Subject: Small mobile base for our classroom robot kits

Hello,

We supply kits to schools and robot clubs. We need a two-wheel drive robot car chassis, about 2,000 a year, to which our customers add their own controller and sensors. It should cost us no more than 30 euros to make, without cells, with tooling spread over eight years.

It must fit in 190 x 190 mm, stand no taller than 105 mm including its controls, and turn on the spot in a lane 220 mm wide. With cells it should weigh under 600 g. It carries 0.5 kg in the middle of its upper surface, runs at 1 m/s on a level floor and climbs a 1 in 12 ramp with that load. Apart from the parts that roll, nothing may hang lower than 10 mm above the floor.

Controllers and sensors come with M3 holes in patterns that we can't predict. One standard hobby servo (screws on 49 x 10 mm) must fit as well. Power comes from five AA cells, alkaline or rechargeable, changed without tools and recharged in place from a 12 V adapter with a 5.5 x 2.1 mm plug.

The drives must interchange with the 1:48 plastic gearmotors that our customers already keep. Those have a body 22.5 mm high and 19 mm thick, two M3 holes 17.5 mm apart and 20.3 mm from the shaft, and a shaft 37 mm long and 5.4 mm across, with 3.7 mm over flats on the last 8 mm at each end. We must be able to sell every wearing part singly, down to one gear, for eight years.

It is used indoors at 5 to 40 °C on dusty floors. Pupils will put cells in backwards and hold the wheels still. Neither may destroy it.

Regards,
Purchasing

**Design reasoning**

## What the brief means in newtons and rpm

With cells and load the robot weighs about 1.03 kg, or 10.1 N. If the centre of mass comes over the axle, each wheel carries 5 N.

- **Speed.** 1 m/s on a 65 mm wheel is 1 / (π × 0.065) = 4.9 turns a second, so 300 rpm gives 1.02 m/s. Through 1:48 the motor turns at 14,400 rpm.
- **Ramp.** The slope takes 10.1 / 12 = 0.84 N and rolling about 0.5 N (5% assumed). That is 1.34 × 0.0325 / 2 = 0.022 N m a wheel. The drive is rated at 0.03 N m running and about 0.08 N m stalled.

## Two driven wheels and a ball

| Choice | Alternative | Why it loses |
|---|---|---|
| Two wheels and one ball caster | Four driven wheels | On a 90 mm wheelbase, turning drags the tyres sideways: 0.7 × 10.1 × 45 = 318 N mm. That asks 0.074 N m of each side, more than two drives give at their rated 0.03 N m |
| One caster, behind | Casters at both ends | Four points on an uneven floor can lift a driven wheel |
| Aluminium sheet, 1.5 mm | Steel sheet, 1 mm | The two decks would go from 166 g to about 324 g, and the robot to about 690 g |
| Side plates folded from the lower deck | Separate side plates | Two more pieces, with flanges and screws, against the cost aim |
| Own gearbox | Complete bought gearmotor | Cheaper to start with, but single gears can't be promised for eight years |

The axle lies 9 mm ahead of the middle and the caster 77 mm behind the axle. A load in the middle of the deck therefore rests behind the axle. The cells sit at the back for the same reason.

## Two decks, and slots for unknown holes

The upper deck is a disc of 170 mm that covers most of the wheels, with 10.5 mm between it and the tyres. Since the hole patterns are unknown, it has 4 mm slots instead of holes: twelve round the rim, seven across and eight lengthwise. M3 screws slide in them. Parallel slots are 11 mm apart, so alone they would catch only two holes of some patterns. Two slotted strips therefore stand across them on 4 mm spacers, which leave room for a plain 2.4 mm nut. A strip can sit up to 24 mm either side of the middle, or askew, and takes holes up to 70 mm apart. Its own two screws share its slot, so for holes more than 53 mm apart they move to cross slots nearer its middle. Where a load needs a flat deck, the strips come off. A 41 x 21 mm opening with four holes takes the servo.

The lower deck and both side plates are one sheet with four bends. The plates are 107 mm apart over their outer faces and end in 15 mm flanges. These hold four clinch nuts, 5 mm from the bend, on a pattern of 51 x 91 mm. The gearboxes bolt to the inner faces of the plates.

## Fitting 1:48 into a 22.5 mm case

One spur pair after the crown gear would need 16:1. With a 9-tooth pinion of module 0.5, its wheel would have 144 teeth and measure 72 mm. Three spur pairs in line at 11.25 mm would put the crown gear 33.75 mm from the output shaft, but the case ends at 25.6 mm.

So the train folds back and forth between two axes 11.25 mm apart: 24/8 × 36/9 × 27/18 × 32/12 = 48. The crown gear and second compound gear turn on a 2 mm steel pin. The first compound gear turns freely on the output shaft.

At stall the last mesh carries 0.08 N m / 8 mm = 10 N. Over a 2.4 mm face that is about 10 / (2.4 × 0.5 × 0.35) = 24 MPa at the tooth root, about half of acetal's yield at 40 °C (some 50 MPa). Repeated stalls have to be tested.

The wheel's middle is 16.5 mm outside the point where the shaft's flats begin. There 5 N bends the shaft with 82 N mm, about 8 MPa. The shaft runs directly in the acetal case, since ball bearings would cost more than this load justifies. A collar lengthens the outer bore from 1.3 to 2.1 mm.

The motor is a bought size 130, which lies in the case's neck under an elastic strap. It comes off without tools once the gearmotor is out.

## Wheels that press on

The rim's socket has six ribs that guide the shaft, and only their last 2 mm grip. About 70 N on and off is an estimate to be tested. The tyre is stretched between the rim's flanges, so it can be replaced alone.

## Cells, charging and rough treatment

Five bays side by side put the cells within reach from the open back, 36 mm below the upper deck. The tray stands on 3.4 mm feet, which lift its underside to the top of the caster's screw heads.

The charger protects the board, but would drive a reversed cell backwards at 0.1 A. With all five reversed, the board would have to shed about (12 + 7.5) × 0.1 = 2 W in 40 °C air. So two ribs beside each plus contact stand out 1.4 mm, and the contact only 1 mm. A reversed cell's flat end rests on the ribs and no current flows. The plus end's pip is at least 1 mm high and reaches the contact between them.

One board carries a resettable 2 A fuse, a guard against reversed cells, a dual motor driver limited to 1 A a motor, and a charger giving 0.1 A. Each motor has its own resettable fuse, meant to open on a lasting stall. The toggle switch selects run or off-and-charge. Only the two motor sockets share a size, so no plug fits where it does harm.

## Processes at 2,000 robots a year

Both decks are laser-cut, so they need no press tool. The plastic parts run at 2,000 to 4,000 a year, plus spares, for eight years, which carries moulds; the skid is plain enough to turn from bar.

| Piece | Material | Process | What it asks of the shape |
|---|---|---|---|
| Chassis | Aluminium 5052-H32 | Laser, bend, drill, powder coat | Reliefs at the folds; gearbox holes drilled after bending |
| Top deck, slotted strips | Aluminium 5052-H32 | Laser, powder coat | Flat |
| Gear case halves | Acetal | Injection moulding | 1.3 mm walls, draft |
| Crown and second gears | Acetal | Injection moulding | Wheel and pinion in one |
| Motor pinion, first gear | PA6 | Injection moulding | Unlike plastics mesh |
| Output shaft | PBT-GF30 | Injection moulding | Tapered middle, parallel ends |
| Motor strap | TPU | Injection moulding | Slides form the eyes |
| Rim | ABS | Injection moulding | Two slides form the tyre's bed |
| Tyre | Natural rubber | Pressed | Strips off its core ring |
| Battery tray | PP | Injection moulding | Floor windows under the catches |
| Skid | Acetal | Turning | Screw head sunk 1.1 mm, clear of the floor |
| Cell links, solder tags | Brass C260 | Stamping | Flat, 0.3 mm |
| Power board | FR4 | Etched, placed, soldered | Two layers |

Motors, caster, switch, jack, connectors, springs, rivets and fasteners are bought.

## Building it and getting back in

After the clinch nuts the caster goes in, since the tray covers it later, and the skid. Then come the gearmotors, board, tray and plugs. Strips, switch and jack are fitted to the upper deck. Its five leads lie in a loop long enough for the deck to rest beside the chassis while it is plugged in, and a clip takes their pull. Four screws close it. The wheels go on last, pressed against a finger on the shaft's inner end, so that the gear case takes no push.

To change a drive, remove the wheel, upper deck and power board, then undo two screws. The board has to go because the shaft must move 9 mm inward to leave the side plate, which brings it up to the sockets.

## Check against the brief

| Target | Verdict |
|---|---|
| 190 x 190 mm | Met: 170 x 170 mm |
| Height 105 mm | To be checked: 93 mm over the toggle as drawn, and the larger caster takes up some of the 12 mm left |
| 220 mm turning lane | Met: 198 mm, set by the tray's rear corners |
| 10 mm floor clearance | Missed at the caster, whose cup is 4.4 mm off the floor; 12 mm under the skid |
| 600 g with cells | To be checked: about 532 g as drawn, before the larger caster |
| 0.5 kg load | Met when centred: even on one 7 mm bar between slots it gives 5 × 91 / 4 / 2.6 = 44 MPa, and the sheet yields at 160 MPa; see below |
| 1 m/s; 1 in 12 ramp | Ramp met on paper (0.022 of 0.03 N m); to be tested. Speed not shown: nearly empty rechargeable cells give 5 V, and 17,000 × 5/6 / 48 = 295 rpm is only 1 m/s before any load, so a faster motor has to be worked out |
| M3 add-ons, servo | Servo met. M3 add-ons met up to 70 x 48 mm between holes, on the strips; larger patterns have only the slots, and some will catch only two of their holes, so they need an adapter plate, which isn't drawn yet |
| Five AA cells, no tools, 12 V charging | Missed in charging, since the charger can't refuse alkaline cells. To be tested: the jack's lugs leave 19 mm over one outer cell, and a fitted servo hangs about 11 mm over the middle ones, which are 14.5 mm thick, so it or the tray may have to move; charging too |
| Gearmotor interchange | Met on every size given, but the collar, dowel and strap hooks stand up to 2 mm proud of the case, so any other mount needs openings for them |
| Single spares, eight years | Met for the moulded wearing parts, whose tools are ours; motors, switch, jack and caster depend on their suppliers, so second makers must be found |
| Reversed cells, held wheels | To be tested. The motor fuses must first be worked out for 5 to 40 °C: at 5 V a stall draws 5 / 6 = 0.83 A, barely over their 0.8 A trip |
| 5 to 40 °C, dusty floors | Not shown: the shaft's bores have no seal, so wear in dust has to be tested, and felt washers added if it gets in |
| 30 euros | Not costed; parts, assembly and tooling must be priced before release. Served by the folded chassis, laser-cut decks and plain bearings |

Weak spots; where a change or test is named, they stay open until it is done:

- The cells alone (120 g, 61.5 mm behind the axle) balance a 500 g load only 15 mm ahead of it. A load further forward, or a hard stop, can tip the robot forward, so the controller must ramp its speed. The controller is the customer's, so a skid under the front edge, 12 mm off the floor, catches the robot at 11°; without it the lower deck's bare edge would land at 16°. Whether a loose load then stays on has to be tested. The buyer must be asked whether the kits can prescribe ramped speed; if not, the power board has to limit braking.
- The tray's rear corners stand 5.7 mm outside the deck's circle. The board ends 2.5 mm in front of the tray, so it can't move forward far.
- The caster's cup is 4.4 mm off the floor and will catch on door sills. It needs a plastic ball of over 2 × (10 + 3.5) = 27 mm, since the cup reaches 3.5 mm below the ball's middle and a steel ball would add 65 g. The cup's weight, its place clear of the deck's rim, and how far tray and upper deck must rise have to be worked out.
- The ribs keep a reversed cell only 0.4 mm off its contact. If one makes contact all the same, it is driven backwards, and the board has its 2 W to shed. This needs testing first, with cells of several makes. In the bay with the plus lead, the solder on the 0.3 mm tag must also stand less than 1.1 mm high, or a reversed cell can touch it.
- The charger can't tell alkaline cells, which mustn't be charged, from rechargeable ones. It must check each cell and refuse alkaline ones, even half-empty; how has to be worked out, and it takes four more leads, in a plug that fits no other socket.
- There is no brake or encoder. The shaft's inner end is free for an encoder disc.

The model that follows doesn't have the new charger with its leads, the larger caster, the faster motor, the adapter plate, or the power board's other circuit parts. No robot may go out before it has them all, and no motor, switch, jack or caster may be promised for eight years before its second maker is found.

design.py (build123d, millimetres) builds the pieces and their assembly, and ends with product, the parts list, where each made piece names the folder of its shop programs. Its other words: bodies: what moves as one, the first standing still; joins: how the copies of a body hold; joints: a tree, each at 0 in the pose drawn; holds_by: the pair that keeps a setting, or hand, or load; flexible: thin and springy; stops: copies that meet at the end of a range; couples: gears, screws, belts and cables; rolls: how it runs on the floor; cables: drawn only; order: each copy with the way it comes from, and how far; show: about six seconds of the product at work; set: formed after fitting; along: threaded on before the wire is fixed; carries: the load of its use; yearly: how many are made in a year; spec: the ratings, loads, sizes and flows of such a product; drives: what moves each axis; tools: tool points with their payload. Part 1 of 2:

FILE: design.py
"""Round two-wheel robot chassis: folded lower deck, slotted top deck, two 1:48 gearmotors, ball caster, five-cell supply.

+x is the battery end (rear); the left wheel is at -y.
"""
from math import acos, cos, degrees, hypot, pi, radians, sin, sqrt, tan

from build123d import *


# Both decks
DECK_D, SHEET, BEND_R = 170, 1.5, 1.5
CLEARANCE = 18.5  # floor to the lower deck
M3_CLEAR = 3.4
SLOT_W, RIM_SLOT_R = 4, 77
AXLE_X, WHEEL_D, WHEEL_W, TRACK = -9, 65, 26, 139

# Chassis: the lower deck with both side plates folded up from it
WALL_Y, WALL_L, WALL_H = 53.5, 81, 55.5  # outer face, length, height above the deck
FLANGE_W, FLANGE_CORNER = 15, 2
RELIEF_W, RELIEF_PAST = 2, 1.5
FRONT_NOTCH_X, FRONT_NOTCH_W = -73.5, 62
FRONT_TIP_R, REAR_TIP_R, NOTCH_R = 2, 4, 0.8
LOWER_RIM_SLOTS = [(24.5, 18), (49, 18), (148, 14)]  # middle and span in degrees, on each side
SENSOR_SLOT_R, SENSOR_SLOT_SPAN = 62, 66
SENSOR_HOLES = [(-63, 27), (-48, 27)]
OPENING_X, OPENING_Y, OPENING_L, OPENING_W = -12, 27.5, 58, 20
HUB_HOLE_D, DOWEL_HOLE_D = 11, 4.8
HOOK_WINDOW_X, HOOK_WINDOW, HOOK_WINDOW_R = -32, (8, 12.5), 2.5  # from the axle
SPARE_HOLE = (13, 8)  # from the axle
CLINCH_D, CLINCH_TO_BEND = 4.2, 5  # hole for an M3 self-clinching nut, which needs 4.8 of flat from its centre
SKID_X, SKID_D, SKID_CLEARANCE, SKID_GRIP, SKID_SINK_D = -69, 9, 12, 3, 6.2  # under the front edge: place, diameter, height off the floor, thickness under the sunk screw head and width of its hole

# Top deck
RIM_SLOTS, RIM_SLOT_SPAN = 12, 21.5
SLOT_PITCH = 11
CROSS_SLOTS, CROSS_SLOT_X, CROSS_SLOT_L = 7, 5.5, 52
TOP_SCREW_X, TOP_SCREW_Y = (-38, 13), WALL_Y - SHEET - BEND_R - CLINCH_TO_BEND
LONG_SLOT_ENDS = [(-61, 7), (-40.5, 15.5), (-40.5, 7), (-9.5, 7)]  # from the inside out; the screws sit in the second
SERVO_X, SERVO_OPENING, SERVO_HOLES, SERVO_HOLE_D = 38, (41, 21), (49, 10), 4.5  # standard-size hobby servo
SERVO_RIB_SLOT = (55, SHEET)  # as wide as the sheet is thick
SERVO_SIDE_SLOT, SERVO_SIDE_Y = (47, 6), 20.5
SWITCH_AT, SWITCH_TURN, JACK_AT = (40, -50), 20, (40, -35)
PANEL_PLAY = 0.4
ADDON_STRIP, ADDON_SLOT_L, ADDON_Y, ADDON_LIFT = (84, 10), 76, 20, 4  # slotted strips across the slots, lifted to leave room for nuts

# Gear case, to the sizes of the TT gearmotor: x along it from the output shaft, z along that shaft toward the wheel
CASE_H, CASE_W, CASE_NOSE, CASE_TAIL, CASE_CORNER = 22.5, 19, 11.25, -25.6, 5
CASE_WALL, CASE_FLOOR, CASE_EDGE = 1.3, 1.3, 0.6
DRAFT, BORE_DRAFT = 1, 0.6
NECK_END, NECK_D, NECK_W, NECK_PLAY = -37, 22.2, 16.9, 0.15
FIX_X, FIX_PITCH, FIX_D, FIX_BOSS_D = -20.3, 17.5, 3.1, 5.4
TAB_L, TAB_W, TAB_T, TAB_HOLE = 5, 5, 1.3, 2.8
HOOK_X, HOOK_W, HOOK_TOP, HOOK_LIP, HOOK_RAMP = -30, 5.6, 11.5, 0.8, 3.2
HOOK_UNDER, HOOK_BLADE = 9.6, 1.3
CASE_SCREW, CASE_SCREW_SEAT, CASE_SCREW_BOSS_D = (-22.4, 5), 4, 4
CASE_SCREW_HOLES = (1.5, 2.2, 4)  # pilot, clearance and counterbore for a 2 mm thread-forming screw
PEGS, PEG_D, PEG_L, PEG_BOSS_D = [(8.4, 8.4), (-7, 9.5), (-23.7, 9.3)], 1.5, 2, 3.3
NOSE_HOLE = (1.5, 5.5)  # diameter and depth, in the two nose corners of each half
SHAFT_BOSS_D, PIN_BOSS_D = 7.6, 4.4
BEARING_COLLAR, DOWEL = (8, 0.8), (4, 1.8)  # diameter and height, on the face against the side plate
STRAP_T, STRAP_W, STRAP_EYE_W, STRAP_TIP, STRAP_BEND = 0.9, 10.5, 11.5, -27.2, 1.5
STRAP_WINDOW, STRAP_RING_D = (5.6, 6.2), 12
STRAP_STRETCH = 0.4  # moulded this much short of its hooks

# Gear train, 24/8 x 36/9 x 27/18 x 32/12 = 48
MODULE, PRESSURE_ANGLE, BACKLASH, ROOT_R = 0.5, 20, 0.16, 0.15
MOTOR_TEETH, CROWN_TEETH = 8, 24
CROWN_PINION_TEETH, FIRST_TEETH = 9, 36
FIRST_PINION_TEETH, SECOND_TEETH = 18, 27
SECOND_PINION_TEETH, OUTPUT_TEETH = 12, 32
GEAR_CENTRES = MODULE * (CROWN_PINION_TEETH + FIRST_TEETH) / 2
# Shift, addendum and dedendum in modules. With the play of every bore taken up, each spur pair keeps a contact ratio of 1.1 or more.
TOOTH_FORM = {MOTOR_TEETH: (0.5, 0.75, 1.2), CROWN_PINION_TEETH: (0.5, 0.8, 1.5), FIRST_TEETH: (-0.35, 1.15, 1.2), FIRST_PINION_TEETH: (0.2, 1, 1.3),
              SECOND_TEETH: (0.05, 0.85, 1.45), SECOND_PINION_TEETH: (0.45, 0.85, 1.35), OUTPUT_TEETH: (0.25, 0.95, 1.25)}
BORE_PLAY, PIN_PRESS = 0.15, 0.04  # on the diameter: where gears and shaft run, and where the pin stands in the inner half
RUN_PLAY, END_PLAY, LEAD_IN = 0.2, 0.1, 0.3
CROWN_Z = (-4.2, -2.8, 2.8)  # each gear along the shaft: underside, top of its wheel, top of its pinion
FIRST_Z = (-1.1, 1.1, 5.4)
SECOND_Z = (2.9, 5.1, 7.9)
OUTPUT_Z = (5.5, 7.9, 8.1)  # the last is the top of its thrust collar
CROWN_D, CROWN_TIP_Z = 14.2, -1.8
CROWN_HUB_D = 6.2  # a shoulder that backs the pinion's teeth, up to just under the first gear
CROWN_TOOTH = [(5.8, 1.0, 0.4), (7, 1.65, 0.25)]  # radius, width at the root, width at the tip
PIN_D, PIN_L, PIN_Z = 2, 18, -7.8
SHAFT_D, SHAFT_FLATS, SHAFT_L, SHAFT_FLAT_L, SHAFT_CORE_D = 5.4, 3.7, 37, 8, 1.6  # TT output shaft
THRUST_COLLAR_D = 7.2
WEB_RECESS = (4, 6, 0.5)  # inner radius, outer radius, depth
MOTOR_PINION_L, MOTOR_PINION_BORE = 5, 1.97
MOTOR_SCREW_L = 30

# Size 130 motor: z along its shaft from the front face
MOTOR_D, MOTOR_FLATS, MOTOR_L, CAN_L, CAN_WALL = 20, 15, 25, 20, 0.5
MOTOR_NOSE, MOTOR_TAIL_BOSS = (6, 1.6), (9.6, 2)  # diameter, length
ROTOR_D, ROTOR_ENDS = 2, (-28.5, 9.5)
KNURL_D, KNURL_Z, KNURL_RIDGES = 2.2, (5.5, 9), 10
MAGNET_R, MAGNET_Z, MAGNET_SPAN, CAP_WALL, BUSH_PLAY = 6.7, (-16, -3), 90, 1.2, 0.04
POLES, ARMATURE_R, STACK_Z, STACK_L, POLE_W, SHOE_T = 3, 6.3, -14, 9, 1.8, 1
WINDING, WINDING_R = (5, 13), (1.7, 4.6)
COMMUTATOR_D, COMMUTATOR_Z, BRUSH_Z, BRUSH_T, BRUSH_W = 3.6, (-23.7, -19.5), -22, 0.3, 2
TERMINAL_X, TERMINAL_Y = 5.8, -11
CAP_GROOVE, CAN_TAB, CAN_SLIT = (2.6, 0.7), (2, 2), (4, 0.7)  # on both round sides: width and depth, width and length, length and width

# Wheel: z along the axle from the middle of the tyre, outward
RIM_D, RIM_W, RIM_FLANGE, BARREL_D = 52, 25.4, 1.5, 48.6
RIM_MOUTH_R, RIM_WAIST_R, LIP_STEP = 23.3, 22.4, (0.9, 0.4)
SPOKES, SPOKE_FACE, SPOKE_BACK, SPOKE_END, SPOKE_KNEE_R = 5, 12.2, 8.4, 10.2, 17
SPOKE_TIP_W, SPOKE_TAPER, SPOKE_VALLEY_R, SPOKE_EDGE = 6.8, 7.5, 6, 0.6
DIMPLE_R, DIMPLE_D = 13, 1.1
BOWL_D, BOWL_FLOOR, BOWL_WALL = 18.6, 6, 1.8
HUB_D, HUB_TOP, HUB_END, HUB_CORE_D = 9.4, 9.8, -16, 3.2
HUB_PLAY, GUIDE_PLAY, CRUSH = 0.1, 0.04, 0.15  # the socket's bottom and its ribs are this much wider than the shaft, the ribs' ends narrower
CRUSH_RIB_D, CRUSH_L, CRUSH_RAMP, CRUSH_RIB_PITCH = 0.8, 2, 0.5, 2  # only the ribs' last 2 mm grip: about 70 N on and off
RIB_T, RIB_AT_HUB, RIB_AT_RIM = 1.4, -6, 1
TYRE_WALL, TREAD_DEPTH, TREAD_BLOCKS, GROOVE_W = 2.9, 0.9, 28, 1
TREAD_GROOVES, TREAD_SLANT = (0, 4, 8), 15
BEAD_D = 47  # as moulded; stretched on the barrel
SPOKE_ANGLE = {-1: 9, 1: 33}  # left, right

# Ball caster, CY-15A pattern: z from the underside of its flange
CASTER_X, CASTER_HOLES, CASTER_FLANGE_D, CASTER_EAR_D, CASTER_FLANGE_T = 68, 38, 30, 10, 1
CASTER_CUP_D, CASTER_DISH, CASTER_LIP, BALL_D = 24, 2, 3.5, 15.875

# Battery tray for five IEC R6 (AA) cells, 14.5 x 50.5
CELLS, CELL_PITCH, BAY_W, BAY_CORNER, CELL_Z = 5, 15.7, 14.6, 3, 8.5
TRAY_X, TRAY_L, TRAY_W, TRAY_H, TRAY_DRAFT = 52.5, 58, 79.8, 15, 0.6
TRAY_FLOOR, TRAY_END, TRAY_CORNER = 1.2, 1.6, 3
WING_X, WING_CURL, WING_CORNER = (7.25, 25), 36, 2.5  # each side wall curls over its cell in two wings: from and to, degrees, corner radius
DIVIDER_H, DIVIDER_TOP, DIVIDER_RAMP, LINK_GAP, LINK_GAP_Z = 6, 13.5, (13, 20.5), 1.5, 4.5
LIP_X, LIP_MOUTH, LIP_Z = (20.5, 24), 13.2, (11.3, 12.4, 12.7)  # snap lips on the dividers' springy ends: root, crest, start of the lead-in
WINDOW_Y = 4.2  # from a bay's middle to the mould windows under wings and lips
SEAT_RIB_T, SEAT_RIB_OUT = (1.6, 0.9), (0.8, 1.2)  # two ribs under each contact: thickness and how far they stand out, each at a rivet and at a spring
STOP_RIB_T, STOP_RIB_GAP, STOP_RIB_OUT = 1.1, 6.2, 1.5  # two ribs beside each plus contact: they pass a cell's pip, and stop a flat end short of the contact
RECESS_D, RECESS_DEPTH, SLIT = 6.5, 0.6, (1.2, 7)
FOOT_X, FOOT_D, COUNTERSINK_D, LEAD_HOLE_D = -6.5, 8, 6.9, 3
STRIP_T, LINK_W, EYE_D, EYELET_D, EYELET_HEAD_D = 0.3, 1.6, 5, 2.5, 4.4
TAG_L, TAG_W, TAG_HOLE = 5.5, 3.4, 1.2
SPRING_WIRE, SPRING_L, SPRING_TURNS, SPRING_R = 0.5, 12, 5, (3.9, 2.8)  # the tip lets the eyelet's head and the setting mandrel through
CONTACT_H = 0.7

# Toggle switch (MTS-102 pattern) and 5.5 x 2.1 jack: z from the shoulder under the lock washer
SWITCH_BODY, SWITCH_BUSH, SWITCH_LUG_PITCH, SWITCH_LUG_L = (13, 8, 10), (6, 8.9), 4.7, 5
LEVER_PIVOT, LEVER_L, LEVER_THROW = 5.9, 12.5, 12
LEVER_D, LEVER_SEAT_D = (2.3, 3), 3.85  # root and tip; the bush's mouth, which stops it
JACK_BUSH, JACK_BODY, JACK_LUG_L, JACK_LUG_X = (8, 4.5), (10, 12), 5, 3.5
JACK_BORE_D, JACK_PIN_D, JACK_PIN_TIP, JACK_FLOOR = 5.7, 2, 2.5, -6
SWITCH_NUT, JACK_NUT = (8, 1.8), (10, 2.5)  # across flats, height
PANEL_PITCH, LUG_EYE = 0.75, 1.4
LOCK_T, LOCK_RIM, LOCK_TEETH = 0.4, 2, 8  # toothed washers under the deck

# Power board: fuses, polarity guard, dual H-bridge, trickle charger and keyed sockets
BOARD_X, BOARD, BOARD_T, BOARD_CORNER = -6, (54, 34), 1.6, 2
BOARD_HOLES, BOARD_HOLE_D, SPACER_D, SPACER_H = 46, 3.2, 6, 3
SOCKET_Y = 12.5
# Place on the board and ways. Only the two motors share a size, so no plug fits where it would do harm.
SOCKETS = {"left": ((-19, -SOCKET_Y), 2), "right": ((-19, SOCKET_Y), 2), "battery": ((18, SOCKET_Y), 3), "deck": ((15, -SOCKET_Y), 5), "control": ((-2, SOCKET_Y), 6)}
PLUGS = {"left": (0, 1), "right": (0, 1), "battery": (0, 2), "deck": (0, 1, 2, 3, 4)}  # the ways that carry a lead
# JST XH connector: z from the board's face
XH_PITCH, XH_PIN, XH_PIN_Z, XH_HOLE_D = 2.5, 0.64, (-3.4, 6), 1
XH_END, XH_SIDES, XH_H, XH_WALL, XH_FLOOR = 2.45, (-3.4, 2.35), 7, 0.8, 2.05  # past the outer pins, across the row, height
XH_MATED_H, XH_KEY_W, XH_CONTACT, XH_GRIP = 9.8, 0.8, (1.6, 2), 0.6
WIRE_D, WIRE_PITCH = 1.4, 1.6  # 24 AWG

# The top deck's five leads lie in a service loop, and a clip under the deck takes their pull
CLIP_AT, CLIP_BASE, CLIP_JAW_W, CLIP_T = (17, -31), (12, 12), 5, 1
LOOP_X, LOOP_Z = -48, 56  # where the loop turns back, and the height at which it leaves the plug

# Places that follow from the sizes
PAN_HEAD_H, NUT_H = 2.4, 2.4
AXLE_Z = WHEEL_D / 2
DECK_Z = CLEARANCE + SHEET
TOP_Z = DECK_Z + WALL_H
CASE_Y = WALL_Y - SHEET - CASE_W / 2
ROOM_Z = CASE_W / 2 - CASE_FLOOR
FOOT_H = CASTER_FLANGE_T + PAN_HEAD_H
TRAY_Z = DECK_Z + FOOT_H
BAY_Y = [(k - (CELLS - 1) / 2) * CELL_PITCH for k in range(CELLS)]
CONTACT_X = TRAY_L / 2 - TRAY_END + CELL_Z * tan(radians(TRAY_DRAFT))
RECESS_WALL = TRAY_L / 2 - RECESS_DEPTH - CONTACT_X
SPRING_ENDS = [1 if k % 2 == 0 else -1 for k in range(CELLS)]
LEAD_HOLES = [(end * (CONTACT_X - 1.9), end * BAY_Y[0]) for end in (1, -1)]
SIDES = (-1, 1)
UP = (Align.CENTER, Align.CENTER, Align.MIN)
DOWN = (Align.CENTER, Align.CENTER, Align.MAX)


def both_sides(points):
    return [(x, side * y) for x, y in points for side in SIDES]


TOP_SCREWS = both_sides([(x, TOP_SCREW_Y) for x in TOP_SCREW_X])
CASTER_SCREWS = both_sides([(CASTER_X, CASTER_HOLES / 2)])
TRAY_SCREWS = both_sides([(TRAY_X + FOOT_X, CELL_PITCH)])
BOARD_SCREWS = [(BOARD_X + end * BOARD_HOLES / 2, 0) for end in SIDES]
ADDON_SCREWS = both_sides([(CROSS_SLOT_X - k * SLOT_PITCH, ADDON_Y) for k in (0, CROSS_SLOTS - 1)])


def polar(r, angle):
    return r * cos(radians(angle)), r * sin(radians(angle))


def from_axis(point):
    return hypot(point.X, point.Y)


def drafted(depth):
    return abs(depth) * tan(radians(BORE_DRAFT))


def arc_slot(radius, middle, span, width):
    with BuildSketch(mode=Mode.PRIVATE) as slot:
        with BuildLine(mode=Mode.PRIVATE) as path:
            CenterArc((0, 0), radius, middle - span / 2, span)
        SlotArc(path.wire(), width)
    return slot.sketch


def flatted(d, flats):
    """A circle with two flats across y."""
    with BuildSketch(mode=Mode.PRIVATE) as section:
        Circle(d / 2)
        Rectangle(2 * d, flats, mode=Mode.INTERSECT)
    return section.sketch


def half_section(points):
    """A half section (radius, z) to revolve about z; a third number rounds that corner."""
    with BuildSketch(mode=Mode.PRIVATE) as section:
        Polygon(*[p[:2] for p in points], align=None)
        for r, z, radius in (p for p in points if len(p) == 3):
            fillet(section.vertices().sort_by_distance((r, z, 0))[0], radius)
    return Plane.XZ * section.sketch


# ---------------------------------------------------------------- frame


def top_deck_outline():
    with BuildSketch(mode=Mode.PRIVATE) as deck:
        Circle(DECK_D / 2)
        for k in range(RIM_SLOTS):
            add(arc_slot(RIM_SLOT_R, k * 360 / RIM_SLOTS, RIM_SLOT_SPAN, SLOT_W), mode=Mode.SUBTRACT)
        with Locations([(CROSS_SLOT_X - k * SLOT_PITCH, 0) for k in range(CROSS_SLOTS)]):
            SlotOverall(CROSS_SLOT_L, SLOT_W, rotation=90, mode=Mode.SUBTRACT)
        for k, (x0, x1) in enumerate(LONG_SLOT_ENDS):
            with Locations(both_sides([((x0 + x1) / 2, TOP_SCREW_Y + (k - 1) * SLOT_PITCH)])):
                SlotOverall(x1 - x0, SLOT_W, mode=Mode.SUBTRACT)
        with Locations((SERVO_X, 0)):
            RectangleRounded(*SERVO_OPENING, SHEET / 2, mode=Mode.SUBTRACT)
            SlotOverall(*SERVO_RIB_SLOT, mode=Mode.SUBTRACT)
            with GridLocations(*SERVO_HOLES, 2, 2):
                Circle(SERVO_HOLE_D / 2, mode=Mode.SUBTRACT)
            with Locations(both_sides([(0, SERVO_SIDE_Y)])):
                SlotOverall(*SERVO_SIDE_SLOT, mode=Mode.SUBTRACT)
        for at, (bush_d, _) in ((SWITCH_AT, SWITCH_BUSH), (JACK_AT, JACK_BUSH)):
            with Locations(at):
                Circle((bush_d + PANEL_PLAY) / 2, mode=Mode.SUBTRACT)
    return deck.sketch


def make_top_deck():
    with BuildPart() as deck:
        extrude(top_deck_outline(), SHEET)
    return deck.part


def make_slotted_strip():
    """Stands across the top deck's slots and takes the hole patterns that they miss."""
    with BuildPart() as strip:
        with BuildSketch():
            SlotOverall(*ADDON_STRIP)
            SlotOverall(ADDON_SLOT_L, SLOT_W, mode=Mode.SUBTRACT)
        extrude(amount=SHEET)
    return strip.part


def make_skid():
    """Hangs from the lower deck's underside at z = 0, with its screw's head sunk."""
    bore, sink, r, low = M3_CLEAR / 2, SKID_SINK_D / 2, SKID_D / 2, SKID_CLEARANCE - CLEARANCE
    with BuildPart() as skid:
        revolve(half_section([(bore, 0), (r, 0), (r, low, 1), (sink, low), (sink, -SKID_GRIP), (bore, -SKID_GRIP)]))
    return skid.part


def lower_deck_outline():
    """The part of the chassis that stays flat, up to where the side plates begin to bend."""
    bend_y, bay_l = WALL_Y - SHEET - BEND_R, WALL_L + 2 * RELIEF_W
    with BuildSketch(mode=Mode.PRIVATE) as deck:
        Circle(DECK_D / 2)
        with Locations(both_sides([(AXLE_X, bend_y + DECK_D / 2)])):
            Rectangle(bay_l, DECK_D, mode=Mode.SUBTRACT)
        fillet(deck.vertices().filter_by(lambda v: abs(v.Y) > WALL_Y and v.X > 0), REAR_TIP_R)
        fillet(deck.vertices().filter_by(lambda v: abs(v.Y) > WALL_Y and v.X < 0), FRONT_TIP_R)
        with Locations((FRONT_NOTCH_X, 0)):
            Rectangle(DECK_D, FRONT_NOTCH_W, align=(Align.MAX, Align.CENTER), mode=Mode.SUBTRACT)
        fillet(deck.vertices().filter_by(lambda v: v.X < FRONT_NOTCH_X + 1), NOTCH_R)
        with Locations(both_sides([(AXLE_X + end * (WALL_L + RELIEF_W) / 2, bend_y) for end in SIDES])):
            SlotOverall(2 * RELIEF_PAST, RELIEF_W, rotation=90, mode=Mode.SUBTRACT)
        for middle, span in LOWER_RIM_SLOTS:
            for side in SIDES:
                add(arc_slot(RIM_SLOT_R, side * middle, span, SLOT_W), mode=Mode.SUBTRACT)
        add(arc_slot(SENSOR_SLOT_R, 180, SENSOR_SLOT_SPAN, SLOT_W), mode=Mode.SUBTRACT)
        with Locations(both_sides([(OPENING_X, OPENING_Y)])):
            SlotOverall(OPENING_L, OPENING_W, mode=Mode.SUBTRACT)
        with Locations(both_sides(SENSOR_HOLES)):
            Circle(M3_CLEAR / 2, mode=Mode.SUBTRACT)
        with Locations((CASTER_X, 0)):
            Circle((CASTER_CUP_D + 2 * PANEL_PLAY) / 2, mode=Mode.SUBTRACT)
        with Locations(CASTER_SCREWS + TRAY_SCREWS + BOARD_SCREWS + [(SKID_X, 0)]):
            Circle(M3_CLEAR / 2, mode=Mode.SUBTRACT)
    return deck.sketch


def side_plate_openings():
    """What is cut in a side plate before bending, about the axle."""
    with BuildSketch(mode=Mode.PRIVATE) as openings:
        Circle(HUB_HOLE_D / 2)
        with Locations((-GEAR_CENTRES, 0)):
            Circle(DOWEL_HOLE_D / 2)
        with Locations((HOOK_WINDOW_X, 0)):
            RectangleRounded(*HOOK_WINDOW, HOOK_WINDOW_R)
        with Locations(SPARE_HOLE):
            Circle(M3_CLEAR / 2)
    return openings.sketch


def make_chassis():
    top, bend_y = SHEET + WALL_H, WALL_Y - SHEET - BEND_R
    with BuildPart() as chassis:
        with BuildSketch(Plane.YZ.offset(AXLE_X)) as wall:
            Polygon((bend_y, 0), (WALL_Y, 0), (WALL_Y, top), (WALL_Y - FLANGE_W, top), (WALL_Y - FLANGE_W, top - SHEET),
                    (WALL_Y - SHEET, top - SHEET), (WALL_Y - SHEET, SHEET), (bend_y, SHEET), align=None)
            fillet(wall.vertices().group_by(Axis.X)[-2], BEND_R)
            fillet(wall.vertices().group_by(Axis.X)[-1], BEND_R + SHEET)
        extrude(amount=WALL_L / 2, both=True)
        fillet(chassis.edges().filter_by(Axis.Z).group_by(Axis.Y)[0], FLANGE_CORNER)
        with BuildSketch(Plane.XZ):
            with Locations((AXLE_X, AXLE_Z - CLEARANCE)):
                add(side_plate_openings())
                with Locations(both_sides([(FIX_X, FIX_PITCH / 2)])):
                    Circle(M3_CLEAR / 2)
        extrude(amount=-DECK_D, mode=Mode.SUBTRACT)
        with Locations([(x, TOP_SCREW_Y, top) for x in TOP_SCREW_X]):
            Hole(CLINCH_D / 2, 2 * SHEET)
        mirror(about=Plane.XZ)
        extrude(lower_deck_outline(), SHEET)
    return chassis.part


# ---------------------------------------------------------------- gearbox


def gear_outline(teeth):
    """Involute teeth with filleted roots, one centred on +x."""
    alpha, pitch_r = radians(PRESSURE_ANGLE), MODULE * teeth / 2
    shift, addendum, dedendum = TOOTH_FORM[teeth]
    base_r, root_r, tip_r = pitch_r * cos(alpha), pitch_r + MODULE * (shift - dedendum), pitch_r + MODULE * (shift + addendum)
    thickness = MODULE * (pi / 2 + 2 * shift * tan(alpha)) - BACKLASH / 2

    def half_angle(r):
        roll = acos(min(base_r / r, 1))
        return degrees(thickness / (2 * pitch_r) + tan(alpha) - alpha - tan(roll) + roll)

    flank = (root_r, (root_r + tip_r) / 2 + MODULE / 10, tip_r)
    with BuildSketch(mode=Mode.PRIVATE) as gear:
        with BuildLine():
            for k in range(teeth):
                at, step = k * 360 / teeth, 360 / teeth
                rising, falling = ([polar(r, at + way * half_angle(r)) for r in flank] for way in SIDES)
                ThreePointArc(*rising)
                Line(rising[-1], falling[-1])
                ThreePointArc(*falling[::-1])
                Line(falling[0], polar(root_r, at + step - half_angle(root_r)))
        make_face()
        fillet(gear.vertices().filter_by(lambda v: from_axis(v) < pitch_r - MODULE / 2), ROOT_R)
    return gear.sketch


def shaft_d(z):
    """The output shaft at that height: full TT size over both flats, and drafted from there up to its gear."""
    return SHAFT_D + 2 * drafted(SHAFT_L / 2 - SHAFT_FLAT_L - (z if z > OUTPUT_Z[0] else -z))


def core_pin(d, at, to):
    """A drafted hole: d at the height `at`, widening toward `to`."""
    with BuildPart(mode=Mode.PRIVATE) as pin:
        revolve(half_section([(0, at), (d / 2, at), (d / 2 + drafted(to - at), to), (0, to)]))
    return pin.part


def lead_in(d, z):
    """The chamfer of a bore that opens downward at that height."""
    with BuildPart(mode=Mode.PRIVATE) as cone:
        with Locations((0, 0, z)):
            Cone(d / 2 + LEAD_IN, d / 2 - LEAD_IN, 2 * LEAD_IN, align=UP)
    return cone.part


def compound_gear(wheel_teeth, pinion_teeth, heights):
    under, wheel_top, top = heights
    with BuildPart(mode=Mode.PRIVATE) as gear:
        extrude(Plane.XY.offset(under) * gear_outline(wheel_teeth), wheel_top - under, dir=(0, 0, 1))
        extrude(Plane.XY.offset(wheel_top) * gear_outline(pinion_teeth), top - wheel_top, dir=(0, 0, 1))
    return gear.part


def make_first_gear():
    """Driven by the crown gear; turns freely on the output shaft, whose taper its bore follows."""
    under, _, top = FIRST_Z
    with BuildPart() as gear:
        add(compound_gear(FIRST_TEETH, FIRST_PINION_TEETH, FIRST_Z))
        add(core_pin(shaft_d(under) + BORE_PLAY, under, top), mode=Mode.SUBTRACT)
        add(lead_in(shaft_d(under) + BORE_PLAY, under), mode=Mode.SUBTRACT)
    return gear.part


def make_second_gear():
    """Turns freely on the pin and drives the output shaft."""
    with BuildPart() as gear:
        add(compound_gear(SECOND_TEETH, SECOND_PINION_TEETH, SECOND_Z))
        Hole((PIN_D + BORE_PLAY) / 2)
        add(lead_in(PIN_D + BORE_PLAY, SECOND_Z[0]), mode=Mode.SUBTRACT)
    return gear.part


def make_crown_gear():
    under, face, top = CROWN_Z
    with BuildPart(mode=Mode.PRIVATE) as tooth:
        for r, root, tip in CROWN_TOOTH:
            with BuildSketch(Plane.YZ.offset(r)):
                Polygon((-root / 2, face), (root / 2, face), (tip / 2, CROWN_TIP_Z), (-tip / 2, CROWN_TIP_Z), align=None)
        loft()
    with BuildPart() as gear:
        with Locations((0, 0, under)):
            Cylinder(CROWN_D / 2, face - under, align=UP)
        with BuildSketch(Plane.XY.offset(face)):
            Circle(CROWN_HUB_D / 2)
        extrude(amount=FIRST_Z[0] - 2 * RUN_PLAY - face, taper=DRAFT)
        with PolarLocations(0, CROWN_TEETH):
            add(tooth.part)
        extrude(Plane.XY.offset(face) * gear_outline(CROWN_PINION_TEETH), top - face, dir=(0, 0, 1))
        Hole((PIN_D + BORE_PLAY) / 2)
        add(lead_in(PIN_D + BORE_PLAY, under), mode=Mode.SUBTRACT)
    return gear.part


def make_motor_pinion():
    with BuildPart() as pinion:
        extrude(gear_outline(MOTOR_TEETH), MOTOR_PINION_L, dir=(0, 0, 1))
        Hole(MOTOR_PINION_BORE / 2)  # the shaft's knurl cuts its own splines
        add(lead_in(MOTOR_PINION_BORE, 0), mode=Mode.SUBTRACT)
    return pinion.part


def make_output_shaft():
    under, top, collar = OUTPUT_Z
    r, end, flat = SHAFT_D / 2, SHAFT_L / 2, SHAFT_L / 2 - SHAFT_FLAT_L
    with BuildPart() as shaft:
        # Both ends are parallel seats of the TT size, for the wheel and an encoder disc
        revolve(half_section([(0, -end), (r, -end, 0.5), (r, -flat), (shaft_d(under) / 2, under), (shaft_d(top) / 2, top), (r, flat), (r, end, 0.5), (0, end)]))
        with BuildSketch(Plane.YZ):
            Polygon((SHAFT_FLATS / 2, flat), (SHAFT_D, flat), (SHAFT_D, end), (SHAFT_FLATS / 2 - LEAD_IN, end), (SHAFT_FLATS / 2, end - LEAD_IN), align=None)
            mirror(about=Plane.YZ)
            mirror(about=Plane.XZ)
        extrude(amount=SHAFT_D, both=True, mode=Mode.SUBTRACT)
        extrude(Plane.XY.offset(under) * gear_outline(OUTPUT_TEETH), top - under, dir=(0, 0, 1))
        inner, outer, depth = WEB_RECESS
        revolve(half_section([(inner, top), (inner + depth / 2, top - depth), (outer - depth / 2, top - depth), (outer, top)]), mode=Mode.SUBTRACT)
        with Locations((0, 0, top)):
            Cylinder(THRUST_COLLAR_D / 2, collar - top, align=UP)
        for way in SIDES:
            add(core_pin(SHAFT_CORE_D, 0, way * end), mode=Mode.SUBTRACT)
    return shaft.part


def case_outline(inset=0.0):
    with BuildSketch(mode=Mode.PRIVATE) as outline:
        with Locations(((CASE_NOSE + CASE_TAIL) / 2, 0)):
            Rectangle(CASE_NOSE - CASE_TAIL - 2 * inset, CASE_H - 2 * inset)
        fillet(outline.vertices().group_by(Axis.X)[-1], CASE_CORNER - inset)
    return outline.sketch


def neck_bar(d, flats):
    """The upper half of a flatted bar along the neck, with its free end drafted."""
    with BuildPart(mode=Mode.PRIVATE) as bar:
        extrude(Plane.YZ.offset(NECK_END) * flatted(d, flats), CASE_TAIL + CASE_WALL / 2 - NECK_END)
        with BuildSketch():
            Rectangle(-2 * NECK_END, 2 * CASE_H)
        extrude(amount=CASE_W, taper=DRAFT, mode=Mode.INTERSECT)
    return bar.part


def boss(d, low):
    """A drafted boss that hangs from the case's floor down to that height."""
    with BuildPart(mode=Mode.PRIVATE) as cone:
        with BuildSketch(Plane.XY.offset(low)):
            Circle(d / 2)
        extrude(amount=ROOM_Z - low, taper=-DRAFT)
    return cone.part


def stud(d, height):
    """A drafted boss with a rounded lead-in, standing on z = 0."""
    with BuildPart(mode=Mode.PRIVATE) as cone:
        revolve(half_section([(0, 0), (d / 2, 0), (d / 2 - height * tan(radians(DRAFT)), height, LEAD_IN), (0, height)]))
    return cone.part


def case_shell():
    """What both halves share. The joint lies at z = 0 and the floor above it."""
    with BuildPart(mode=Mode.PRIVATE) as room:
        extrude(case_outline(CASE_WALL), ROOM_Z, taper=DRAFT)
        fillet(room.edges().group_by(Axis.Z)[-1], 0.4)
        for spots, d in (([(FIX_X, FIX_PITCH / 2)], FIX_BOSS_D), ([CASE_SCREW], CASE_SCREW_BOSS_D), (PEGS, PEG_BOSS_D)):
            with Locations(both_sides(spots)):
                add(boss(d, 0), mode=Mode.SUBTRACT)
    with BuildPart(mode=Mode.PRIVATE) as shell:
        extrude(case_outline(), CASE_W / 2, taper=DRAFT)
        fillet(shell.edges().group_by(Axis.Z)[-1], CASE_EDGE)
        with BuildPart():  # neck: the motor lies in it and bears on the tail wall
            add(neck_bar(NECK_D, NECK_W))
            add(neck_bar(MOTOR_D + NECK_PLAY, MOTOR_FLATS + NECK_PLAY), mode=Mode.SUBTRACT)
        with BuildSketch():  # nose tab
            with Locations((CASE_NOSE, 0)):
                RectangleRounded(2 * TAB_L, TAB_W, 0.8)
        extrude(amount=TAB_T, taper=DRAFT)
        add(room.solids().sort_by(SortBy.VOLUME)[-1], mode=Mode.SUBTRACT)
        with BuildSketch(Plane.XZ):  # hook for the strap, with a ramp toward the motor
            Polygon((HOOK_X, NECK_W / 2), (HOOK_X, HOOK_UNDER), (HOOK_X + HOOK_LIP, HOOK_UNDER), (HOOK_X + HOOK_LIP, HOOK_TOP),
                    (HOOK_X - HOOK_RAMP / 2, HOOK_TOP), (HOOK_X - HOOK_RAMP, NECK_W / 2), align=None)
        extrude(amount=HOOK_W / 2, both=True)
        with Locations((HOOK_X + HOOK_BLADE / 2, 0)):
            Box(HOOK_BLADE, HOOK_W, HOOK_UNDER, align=UP, mode=Mode.SUBTRACT)
        with BuildSketch(Plane.YZ.offset(CASE_TAIL)):
            Circle((MOTOR_NOSE[0] + NECK_PLAY) / 2)
        extrude(amount=CASE_WALL + 0.3, mode=Mode.SUBTRACT)
        with Locations((CASE_NOSE + TAB_L / 2, 0)):
            Hole(TAB_HOLE / 2)
        with Locations(both_sides(PEGS[:1])):
            add(core_pin(NOSE_HOLE[0], CASE_W / 2 - NOSE_HOLE[1], CASE_W / 2), mode=Mode.SUBTRACT)
    return shell.part


def make_outer_case():
    """The half against the side plate: screw heads, peg sockets, a collar that lengthens the bearing, and a dowel that holds the pin's end."""
    _, clear, head = CASE_SCREW_HOLES
    with BuildPart() as case:
        add(case_shell())
        for x, (d, height) in ((0, BEARING_COLLAR), (-GEAR_CENTRES, DOWEL)):
            with Locations((x, 0, CASE_W / 2)):
                add(stud(d, height))
        with Locations((-GEAR_CENTRES, 0)):
            add(boss(PIN_BOSS_D, SECOND_Z[2] + END_PLAY))
            Cylinder(PIN_D / 2, PIN_Z + PIN_L + RUN_PLAY, align=UP, mode=Mode.SUBTRACT)  # a push fit
            add(lead_in(PIN_D, SECOND_Z[2] + END_PLAY), mode=Mode.SUBTRACT)
        with Locations(both_sides([CASE_SCREW])):
            add(boss(head + 2, CASE_SCREW_SEAT - CASE_WALL))
            add(core_pin(clear, CASE_SCREW_SEAT, 0), mode=Mode.SUBTRACT)
            add(core_pin(head, CASE_SCREW_SEAT, CASE_W / 2), mode=Mode.SUBTRACT)
        with Locations(both_sides([(FIX_X, FIX_PITCH / 2)])):
            add(core_pin(FIX_D, CASE_W / 2, 0), mode=Mode.SUBTRACT)
        with Locations(both_sides(PEGS)):
            Cylinder((PEG_D + END_PLAY) / 2, PEG_L + 0.5, align=UP, mode=Mode.SUBTRACT)
        mouth = CASE_W / 2 + BEARING_COLLAR[1]
        add(core_pin(shaft_d(mouth) + BORE_PLAY, mouth, 0), mode=Mode.SUBTRACT)
        add(lead_in(shaft_d(ROOM_Z) + BORE_PLAY, ROOM_Z), mode=Mode.SUBTRACT)
    return case.part


def make_inner_case():
    """The half toward the middle of the robot: pegs, pilot holes, and the tall bosses that the gears stand on."""
    with BuildPart() as case:
        add(case_shell())
        add(boss(SHAFT_BOSS_D, END_PLAY - FIRST_Z[0]))
        add(core_pin(shaft_d(-CASE_W / 2) + BORE_PLAY, CASE_W / 2, 0), mode=Mode.SUBTRACT)
        add(lead_in(shaft_d(FIRST_Z[0]), END_PLAY - FIRST_Z[0]), mode=Mode.SUBTRACT)
        with Locations(both_sides([(FIX_X, FIX_PITCH / 2)])):
            add(core_pin(FIX_D, CASE_W / 2, 0), mode=Mode.SUBTRACT)
        with Locations((-GEAR_CENTRES, 0)):
            add(boss(PIN_BOSS_D, END_PLAY - CROWN_Z[0]))
            Cylinder((PIN_D - PIN_PRESS) / 2, -PIN_Z, align=UP, mode=Mode.SUBTRACT)
            add(lead_in(PIN_D, END_PLAY - CROWN_Z[0]), mode=Mode.SUBTRACT)
        with Locations(both_sides([CASE_SCREW])):
            add(core_pin(CASE_SCREW_HOLES[0], ROOM_Z - 1, 0), mode=Mode.SUBTRACT)
        with Locations(both_sides(PEGS)):
            Cylinder(PEG_D / 2, PEG_L, align=DOWN)
        chamfer(case.edges().group_by(Axis.Z)[0], LEAD_IN)
    return case.part


def strap_path(out=0.0):
    """One leg of the strap in x and z, from the bridge to the tip; out moves it from the inner face outward."""
    return [(CASE_TAIL - MOTOR_L - out, MOTOR_FLATS / 2 + out), (NECK_END - 0.5, NECK_W / 2 + out), (STRAP_TIP, NECK_W / 2 + END_PLAY + out)]


def make_motor_strap():
    inner, outer, back = strap_path(), strap_path(STRAP_T), CASE_TAIL - MOTOR_L
    with BuildPart() as strap:
        with BuildSketch(Plane.XZ) as band:
            Polygon((back, 0), *inner, *outer[::-1], (back - STRAP_T, 0), align=None)
            fillet(band.vertices().sort_by_distance((*inner[0], 0))[0], STRAP_BEND)
            fillet(band.vertices().sort_by_distance((*outer[0], 0))[0], STRAP_BEND + STRAP_T)
        extrude(amount=STRAP_W / 2, both=True)
        with BuildSketch(Plane.XZ):
            Polygon(*inner[1:], *outer[:0:-1], align=None)
        extrude(amount=STRAP_EYE_W / 2, both=True)
        with Locations((HOOK_X - STRAP_STRETCH, 0)):
            Box(*STRAP_WINDOW, CASE_W + 1, align=(Align.MAX, Align.CENTER, Align.CENTER), mode=Mode.SUBTRACT)
        mirror(about=Plane.XY)
        with BuildSketch(Plane.YZ.offset(back)):
            Circle(STRAP_RING_D / 2)
        extrude(amount=-STRAP_T)
        with BuildSketch(Plane.YZ.offset(back)):
            Circle((MOTOR_TAIL_BOSS[0] + RUN_PLAY) / 2)
        extrude(amount=-STRAP_T, mode=Mode.SUBTRACT)
    return strap.part


# ---------------------------------------------------------------- motor (bought)


def make_motor_can():
    with BuildPart() as can:
        extrude(flatted(MOTOR_D, MOTOR_FLATS), -CAN_L)
        fillet(can.edges().group_by(Axis.Z)[-1], CAN_WALL)
        extrude(Plane.XY.offset(-CAN_WALL) * flatted(MOTOR_D - 2 * CAN_WALL, MOTOR_FLATS - 2 * CAN_WALL), -CAN_L, mode=Mode.SUBTRACT)
        Cylinder(MOTOR_NOSE[0] / 2, MOTOR_NOSE[1], align=UP)
        Hole((ROTOR_D + BUSH_PLAY) / 2)  # front bush
        with Locations((0, 0, -CAN_L)), PolarLocations(MOTOR_D / 2 - CAP_GROOVE[1] + CAN_WALL / 2, 2):  # tabs, bent into the end cap's grooves
            Box(CAN_WALL, *CAN_TAB, align=DOWN)
        with Locations((0, 0, MAGNET_Z[1])), PolarLocations(MOTOR_D / 2, 2):  # lanced where the magnets end
            Box(4 * CAN_WALL, *CAN_SLIT, align=UP, mode=Mode.SUBTRACT)
    return can.part


def make_motor_magnet():
    (low, high), back = MAGNET_Z, MOTOR_D / 2 - CAN_WALL
    with BuildPart() as magnet:
        revolve(half_section([(MAGNET_R, low), (back, low), (back, high), (MAGNET_R, high)]).rotate(Axis.Z, -MAGNET_SPAN / 2), revolution_arc=MAGNET_SPAN)
    return magnet.part


def brush_outline():
    """A terminal that comes in through the flat and goes on as a leaf to the commutator."""
    leaf, knee = COMMUTATOR_D / 2, -5.2
    with BuildSketch(mode=Mode.PRIVATE) as brush:
        Polygon((TERMINAL_X, TERMINAL_Y), (TERMINAL_X + BRUSH_T, TERMINAL_Y), (TERMINAL_X + BRUSH_T, knee + BRUSH_T), (leaf + BRUSH_T, knee + BRUSH_T),
                (leaf + BRUSH_T, 1.5), (leaf, 1.5), (leaf, knee), (TERMINAL_X, knee), align=None)
    return brush.sketch


def make_motor_brush():
    with BuildPart() as brush:
        extrude(brush_outline(), BRUSH_W / 2, both=True)
        fillet(brush.edges().filter_by(Axis.X).group_by(Axis.Y)[0], 0.8)
        with Locations(Plane.YZ), Locations((TERMINAL_Y + 1.2, 0)):
            Hole(0.5)
    return brush.part


def make_motor_cap():
    with BuildPart() as cap:
        extrude(Plane.XY.offset(-CAN_L) * flatted(MOTOR_D, MOTOR_FLATS), CAN_L - MOTOR_L)
        fillet(cap.edges().group_by(Axis.Z)[0], STRAP_BEND + 0.1)
        extrude(Plane.XY.offset(-CAN_L) * flatted(MOTOR_D - 2 * CAP_WALL, MOTOR_FLATS - 2 * CAP_WALL), CAN_L - MOTOR_L + CAP_WALL, mode=Mode.SUBTRACT)
        with Locations((0, 0, -MOTOR_L)):
            Cylinder(MOTOR_TAIL_BOSS[0] / 2, MOTOR_TAIL_BOSS[1], align=DOWN)
        fillet(cap.edges().group_by(Axis.Z)[0], 0.6)
        Hole((ROTOR_D + BUSH_PLAY) / 2)  # rear bush
        with PolarLocations(MOTOR_D / 2, 2):
            Box(2 * CAP_GROOVE[1], CAP_GROOVE[0], MOTOR_L, align=DOWN, mode=Mode.SUBTRACT)
        with BuildSketch(Plane.XY.offset(BRUSH_Z)):
            add(brush_outline())
            mirror(about=Plane.YZ)
        extrude(amount=BRUSH_W / 2, both=True, mode=Mode.SUBTRACT)
    return cap.part


def make_motor_rotor():
    (tail, nose), (low, high) = ROTOR_ENDS, COMMUTATOR_Z
    shaft, bars, sleeve, slinger, thrust = ROTOR_D / 2, COMMUTATOR_D / 2, 1.6, 4, -CAN_WALL - END_PLAY
    with BuildPart(mode=Mode.PRIVATE) as winding:
        with BuildSketch(Plane.YZ.offset(WINDING_R[0])), Locations((0, STACK_Z + STACK_L / 2)):
            RectangleRounded(*WINDING, 2)
        extrude(amount=WINDING_R[1] - WINDING_R[0])
    with BuildPart() as rotor:
        revolve(half_section([(0, tail), (shaft, tail, 0.3), (shaft, low), (bars, low), (bars, high), (slinger, high), (slinger, high + 0.5), (sleeve, high + 0.5),
                              (sleeve, thrust), (shaft, thrust), (shaft, nose, 0.2), (0, nose)]))
        with BuildSketch(Plane.XY.offset(STACK_Z)):
            Circle(ARMATURE_R)
            Circle(ARMATURE_R - SHOE_T, mode=Mode.SUBTRACT)
            with PolarLocations(ARMATURE_R, POLES, start_angle=180 / POLES):
                Rectangle(ARMATURE_R, POLE_W, mode=Mode.SUBTRACT)
            with PolarLocations(ARMATURE_R / 2, POLES):
                Rectangle(ARMATURE_R - SHOE_T, POLE_W)
        extrude(amount=STACK_L)
        with PolarLocations(0, POLES):
            add(winding.part)
        with BuildSketch(Plane.XY.offset(KNURL_Z[0])), PolarLocations(shaft - 0.1, KNURL_RIDGES):
            RegularPolygon(KNURL_D / 2 - shaft + 0.1, 4)
        extrude(amount=KNURL_Z[1] - KNURL_Z[0])
    return rotor.part


# ---------------------------------------------------------------- wheel


def spoke_star():
    reach = RIM_D / 2 + 2
    edge = lambda r: SPOKE_TIP_W / 2 + (RIM_WAIST_R - r) * tan(radians(SPOKE_TAPER))
    with BuildSketch(mode=Mode.PRIVATE) as star:
        with PolarLocations(0, SPOKES):
            Polygon((0, -edge(0)), (reach, -edge(reach)), (reach, edge(reach)), (0, edge(0)), align=None)
        fillet(star.vertices().filter_by(lambda v: from_axis(v) < RIM_WAIST_R), SPOKE_VALLEY_R)
    return star.sketch


def hub_socket():
    """For the TT shaft (5.4, 3.7 over the flats), from its bottom at z = 0 downward. Its walls open out; six parallel ribs guide the shaft and grip its end."""
    r, rib = CRUSH_RIB_D / 2, CRUSH_RIB_D - CRUSH
    guide = (rib - GUIDE_PLAY) / 2
    with BuildPart(mode=Mode.PRIVATE) as ridge:
        revolve(half_section([(0, 0), (r, 0), (r, -CRUSH_L), (guide, -CRUSH_L - CRUSH_RAMP), (guide, -SHAFT_FLAT_L), (0, -SHAFT_FLAT_L)]))
    with BuildPart(mode=Mode.PRIVATE) as socket:
        extrude(flatted(SHAFT_D + HUB_PLAY, SHAFT_FLATS + HUB_PLAY), SHAFT_FLAT_L, dir=(0, 0, -1), taper=-BORE_DRAFT)
        with GridLocations(CRUSH_RIB_PITCH, SHAFT_FLATS + rib, 2, 2):
            add(ridge.part, mode=Mode.SUBTRACT)
        with GridLocations(SHAFT_D + rib, 0, 2, 1):
            add(ridge.part, rotation=(0, 0, 90), mode=Mode.SUBTRACT)
    return socket.part


def make_rim():
    face, seat, lip, hub, bowl = RIM_W / 2, BARREL_D / 2, RIM_D / 2, HUB_D / 2, BOWL_D / 2
    under_bowl, shaft_end = BOWL_FLOOR - BOWL_WALL, CASE_Y + SHAFT_L / 2 - TRACK / 2
    with BuildPart(mode=Mode.PRIVATE) as rib:
        with BuildSketch(Plane.XY.offset(SPOKE_BACK)):
            with Locations(((hub + seat) / 2 - 1, 0)):
                Rectangle(seat - hub, RIB_T)
        extrude(amount=RIB_AT_HUB - SPOKE_BACK, taper=0.6)
        extrude(half_section([(0, RIB_AT_HUB), (seat, RIB_AT_RIM), (seat, face), (0, face)]), RIB_T, both=True, mode=Mode.INTERSECT)
    with BuildPart() as rim:
        # Spokes: flat in front, dipping into the barrel
        extrude(Plane.XY.offset(SPOKE_BACK) * spoke_star(), face - SPOKE_BACK, dir=(0, 0, 1), taper=5)
        revolve(half_section([(0, SPOKE_BACK), (seat - 0.5, SPOKE_BACK), (seat - 0.5, SPOKE_END), (SPOKE_KNEE_R + 1.5, SPOKE_FACE, 12), (0, SPOKE_FACE)]), mode=Mode.INTERSECT)
        front = rim.edges().filter_by(lambda e: min(v.Z for v in e.vertices()) > SPOKE_BACK + 1)
        fillet(front.filter_by(lambda e: abs(from_axis(e @ 0) - from_axis(e @ 0.5)) > 0.01), SPOKE_EDGE)
        with PolarLocations(0, SPOKES):
            add(rib.part)
        # Barrel with a flange on each side of the tyre's beads
        revolve(half_section([(RIM_MOUTH_R, face, 0.4), (lip - LIP_STEP[0], face, 0.2), (lip - LIP_STEP[0] + 0.1, face - LIP_STEP[1]), (lip, face - LIP_STEP[1], 0.2), (lip, face - RIM_FLANGE + 0.05), (seat, face - RIM_FLANGE), (seat, RIM_FLANGE - face), (lip, RIM_FLANGE - face - 0.05),
                              (lip, -face, 0.4), (RIM_WAIST_R + 0.4, -face, 0.4), (RIM_WAIST_R, SPOKE_BACK)]))
        # Bowl in the middle, hub and cap
        revolve(half_section([(0, SPOKE_BACK), (bowl + BOWL_WALL - 0.3, SPOKE_BACK), (bowl + 1, under_bowl, 3), (0, under_bowl)]))
        revolve(half_section([(0, face), (bowl + 0.1, face), (bowl - 0.6, BOWL_FLOOR, 2), (0, BOWL_FLOOR)]), mode=Mode.SUBTRACT)
        revolve(half_section([(0, HUB_TOP), (hub - 0.05, HUB_TOP, 0.5), (hub + 0.05, under_bowl), (hub - 0.2, HUB_END, 0.4), (0, HUB_END)]))
        with BuildSketch(Plane.XY.offset(BOWL_FLOOR)):
            with PolarLocations((hub + bowl) / 2, SPOKES):
                Rectangle(bowl - hub + 1, RIB_T)
        extrude(amount=SPOKE_BACK - BOWL_FLOOR - 0.4, taper=3)
        with Locations((0, 0, SPOKE_FACE)), PolarLocations(DIMPLE_R, SPOKES):
            Cone(DIMPLE_D / 4, DIMPLE_D / 2, 0.5, align=DOWN, mode=Mode.SUBTRACT)
        # Socket with its lead-in and shoulder, and the hub cored out beyond
        with Locations((0, 0, shaft_end)):
            add(hub_socket(), mode=Mode.SUBTRACT)
        with Locations((0, 0, HUB_END)):
            Cone(SHAFT_D / 2 + 0.5, SHAFT_FLATS / 2 - 0.2, 1, align=UP, mode=Mode.SUBTRACT)
        with Locations((0, 0, shaft_end)):
            Cone(HUB_CORE_D / 2, HUB_CORE_D / 2 - 0.2, HUB_TOP - BOWL_WALL - shaft_end, align=UP, mode=Mode.SUBTRACT)
    return rim.part


def make_tyre():
    tread, side, bead, seat = WHEEL_D / 2, WHEEL_W / 2, RIM_W / 2 - RIM_FLANGE, BEAD_D / 2
    groove_r, shoulder = tread - TREAD_DEPTH, TREAD_GROOVES[-1]
    with BuildPart(mode=Mode.PRIVATE) as grooves:
        with BuildSketch(Plane.YZ.offset(groove_r)):  # a chevron across the four middle rows
            rise = shoulder * tan(radians(TREAD_SLANT))
            Polygon((0, 0), (rise, shoulder), (rise - GROOVE_W, shoulder), (-GROOVE_W, 0), (rise - GROOVE_W, -shoulder), (rise, -shoulder), align=None)
        extrude(amount=2 * TREAD_DEPTH, dir=(1, 0, 0))
        with BuildSketch(Plane.XZ.rotated((0, 0, 180 / TREAD_BLOCKS))):  # notches round both shoulders, half a block on
            Polygon((groove_r, shoulder), (tread + 1, shoulder), (tread + 1, side), (groove_r - 0.4, side), align=None)
            mirror(about=Plane.XZ)
        extrude(amount=0.7 * GROOVE_W, both=True)
    with BuildPart() as tyre:
        outside = [(seat, bead), (RIM_D / 2 + 0.6, bead), (RIM_D / 2 + 1.8, side, 1.5), (tread - 0.4, side, 2.6), (tread, shoulder)]
        inside = [(tread - TYRE_WALL, side - TYRE_WALL, 1.2), (RIM_D / 2 + 1.6, side - TYRE_WALL), (RIM_D / 2, bead - TYRE_WALL), (seat, bead - TYRE_WALL)]
        other = lambda points: [(r, -z, *corner) for r, z, *corner in points[::-1]]
        revolve(half_section(outside + other(outside) + other(inside) + inside))
        with BuildSketch(Plane.XZ):
            with Locations([(tread, z) for z in sorted({way * z for z in TREAD_GROOVES for way in SIDES})]):
                Rectangle(2 * TREAD_DEPTH + 0.2, GROOVE_W)
        revolve(mode=Mode.SUBTRACT)
        with PolarLocations(0, TREAD_BLOCKS):
            add(grooves.part, mode=Mode.SUBTRACT)
    return tyre.part

# ---------------------------------------------------------------- caster (bought)


def make_caster_cup():
    cup, rim, ball_z = CASTER_CUP_D / 2, CASTER_FLANGE_D / 2, BALL_D / 2 - DECK_Z
    with BuildPart() as caster:
        with BuildSketch():
            Circle(rim)
            SlotCenterToCenter(CASTER_HOLES, CASTER_EAR_D, rotation=90)
            with Locations(both_sides([(0, CASTER_HOLES / 2)])):
                Circle(M3_CLEAR / 2, mode=Mode.SUBTRACT)
        extrude(amount=CASTER_FLANGE_T)
        revolve(half_section([(0, 0), (cup, 0), (cup, ball_z + 1, 4), (BALL_D / 2, ball_z - CASTER_LIP), (0, ball_z - CASTER_LIP)]))
        with Locations((0, 0, CASTER_FLANGE_T)):
            Torus(rim - 0.9, 0.8)  # crimped seam
        revolve(half_section([(0, CASTER_FLANGE_T), (cup - 0.3, CASTER_FLANGE_T), (cup - 1.5, -CASTER_DISH, 1), (0, -CASTER_DISH)]), mode=Mode.SUBTRACT)
        with Locations((0, 0, ball_z)):
            Sphere(BALL_D / 2 + 0.05, mode=Mode.SUBTRACT)
    return caster.part


def make_caster_ball():
    with BuildPart() as ball:
        Sphere(BALL_D / 2)
    return ball.part


# ---------------------------------------------------------------- battery holder


def end_face(z):
    """From the tray's middle to the inner face of an end wall, at that height."""
    return CONTACT_X + (z - CELL_Z) * tan(radians(TRAY_DRAFT))


def wall_foot(top):
    """From a bay's middle to the foot of a wall that is moulded from below, and leaves the bay its full width at that height."""
    return BAY_W / 2 + top * tan(radians(TRAY_DRAFT))


def on_curl(r, angle):
    y, z = polar(r, angle)
    return y, CELL_Z + z


def at_walls(wing, lip):
    """Copies of two shapes that are drawn from a bay's middle toward +x and +y: one at both ends of each side wall, the other of each divider face."""
    shapes = []
    for y in BAY_Y:
        for side in SIDES:
            shape = wing if y == side * BAY_Y[-1] else lip
            shape = shape if side > 0 else shape.mirror(Plane.XZ)
            shapes += [Pos(0, y) * shape, Pos(0, y) * shape.mirror(Plane.YZ)]
    return shapes


def tray_catches():
    """The wings of the side walls and the lips of the dividers, each with the wall under it."""
    inner, outer, core = BAY_W / 2, TRAY_W / 2 - BAY_Y[-1] - CELL_Z * tan(radians(TRAY_DRAFT)), CELL_PITCH / 2
    (start, stop), (root, crest, lead) = WING_X, LIP_Z
    with BuildPart(mode=Mode.PRIVATE) as wing:
        with BuildSketch(Plane.YZ.offset(start)):
            with BuildLine():
                Polyline((inner, CELL_Z), (wall_foot(CELL_Z), 0), (core, 0), (core, CELL_Z), (outer, CELL_Z))
                for r in (inner, outer):
                    CenterArc((0, CELL_Z), r, 0, WING_CURL)
                Line(on_curl(inner, WING_CURL), on_curl(outer, WING_CURL))
            make_face()
        extrude(amount=stop - start)
        with BuildSketch(Plane.XZ) as outline:
            top = on_curl(outer, WING_CURL)[1] + END_PLAY
            Polygon((start, 0), (stop, 0), (stop, CELL_Z), (stop - LEAD_IN, top), (start + LEAD_IN, top), (start, CELL_Z), align=None)
            fillet(outline.vertices().group_by(Axis.Y)[-1], WING_CORNER)
        extrude(amount=CELL_PITCH, both=True, mode=Mode.INTERSECT)
    with BuildPart(mode=Mode.PRIVATE) as lip:
        with BuildSketch(Plane.YZ.offset(LIP_X[0])):
            Polygon((wall_foot(root), 0), (core, 0), (core, DIVIDER_TOP), (inner, DIVIDER_TOP), (LIP_MOUTH / 2, lead), (LIP_MOUTH / 2, crest), (inner, root), align=None)
        extrude(amount=LIP_X[1] - LIP_X[0])
    return at_walls(wing.part, lip.part)


def tray_windows():
    """The room under each wing and lip, open through the floor for the blade of the mould that forms it."""
    inner, (root, crest, _) = BAY_W / 2, LIP_Z
    with BuildPart(mode=Mode.PRIVATE) as wing:
        with BuildSketch(Plane.YZ.offset(WING_X[0])):
            with BuildLine():
                Polyline(on_curl(inner, WING_CURL), (WINDOW_Y, 0), (wall_foot(CELL_Z), 0), (inner, CELL_Z))
                CenterArc((0, CELL_Z), inner, 0, WING_CURL)
            make_face()
        extrude(amount=WING_X[1] - WING_X[0])
    with BuildPart(mode=Mode.PRIVATE) as lip:
        with BuildSketch(Plane.YZ.offset(LIP_X[0])):
            Polygon((WINDOW_Y, 0), (wall_foot(root), 0), (inner, root), (LIP_MOUTH / 2, crest), align=None)
        extrude(amount=LIP_X[1] - LIP_X[0])
    return at_walls(wing.part, lip.part)
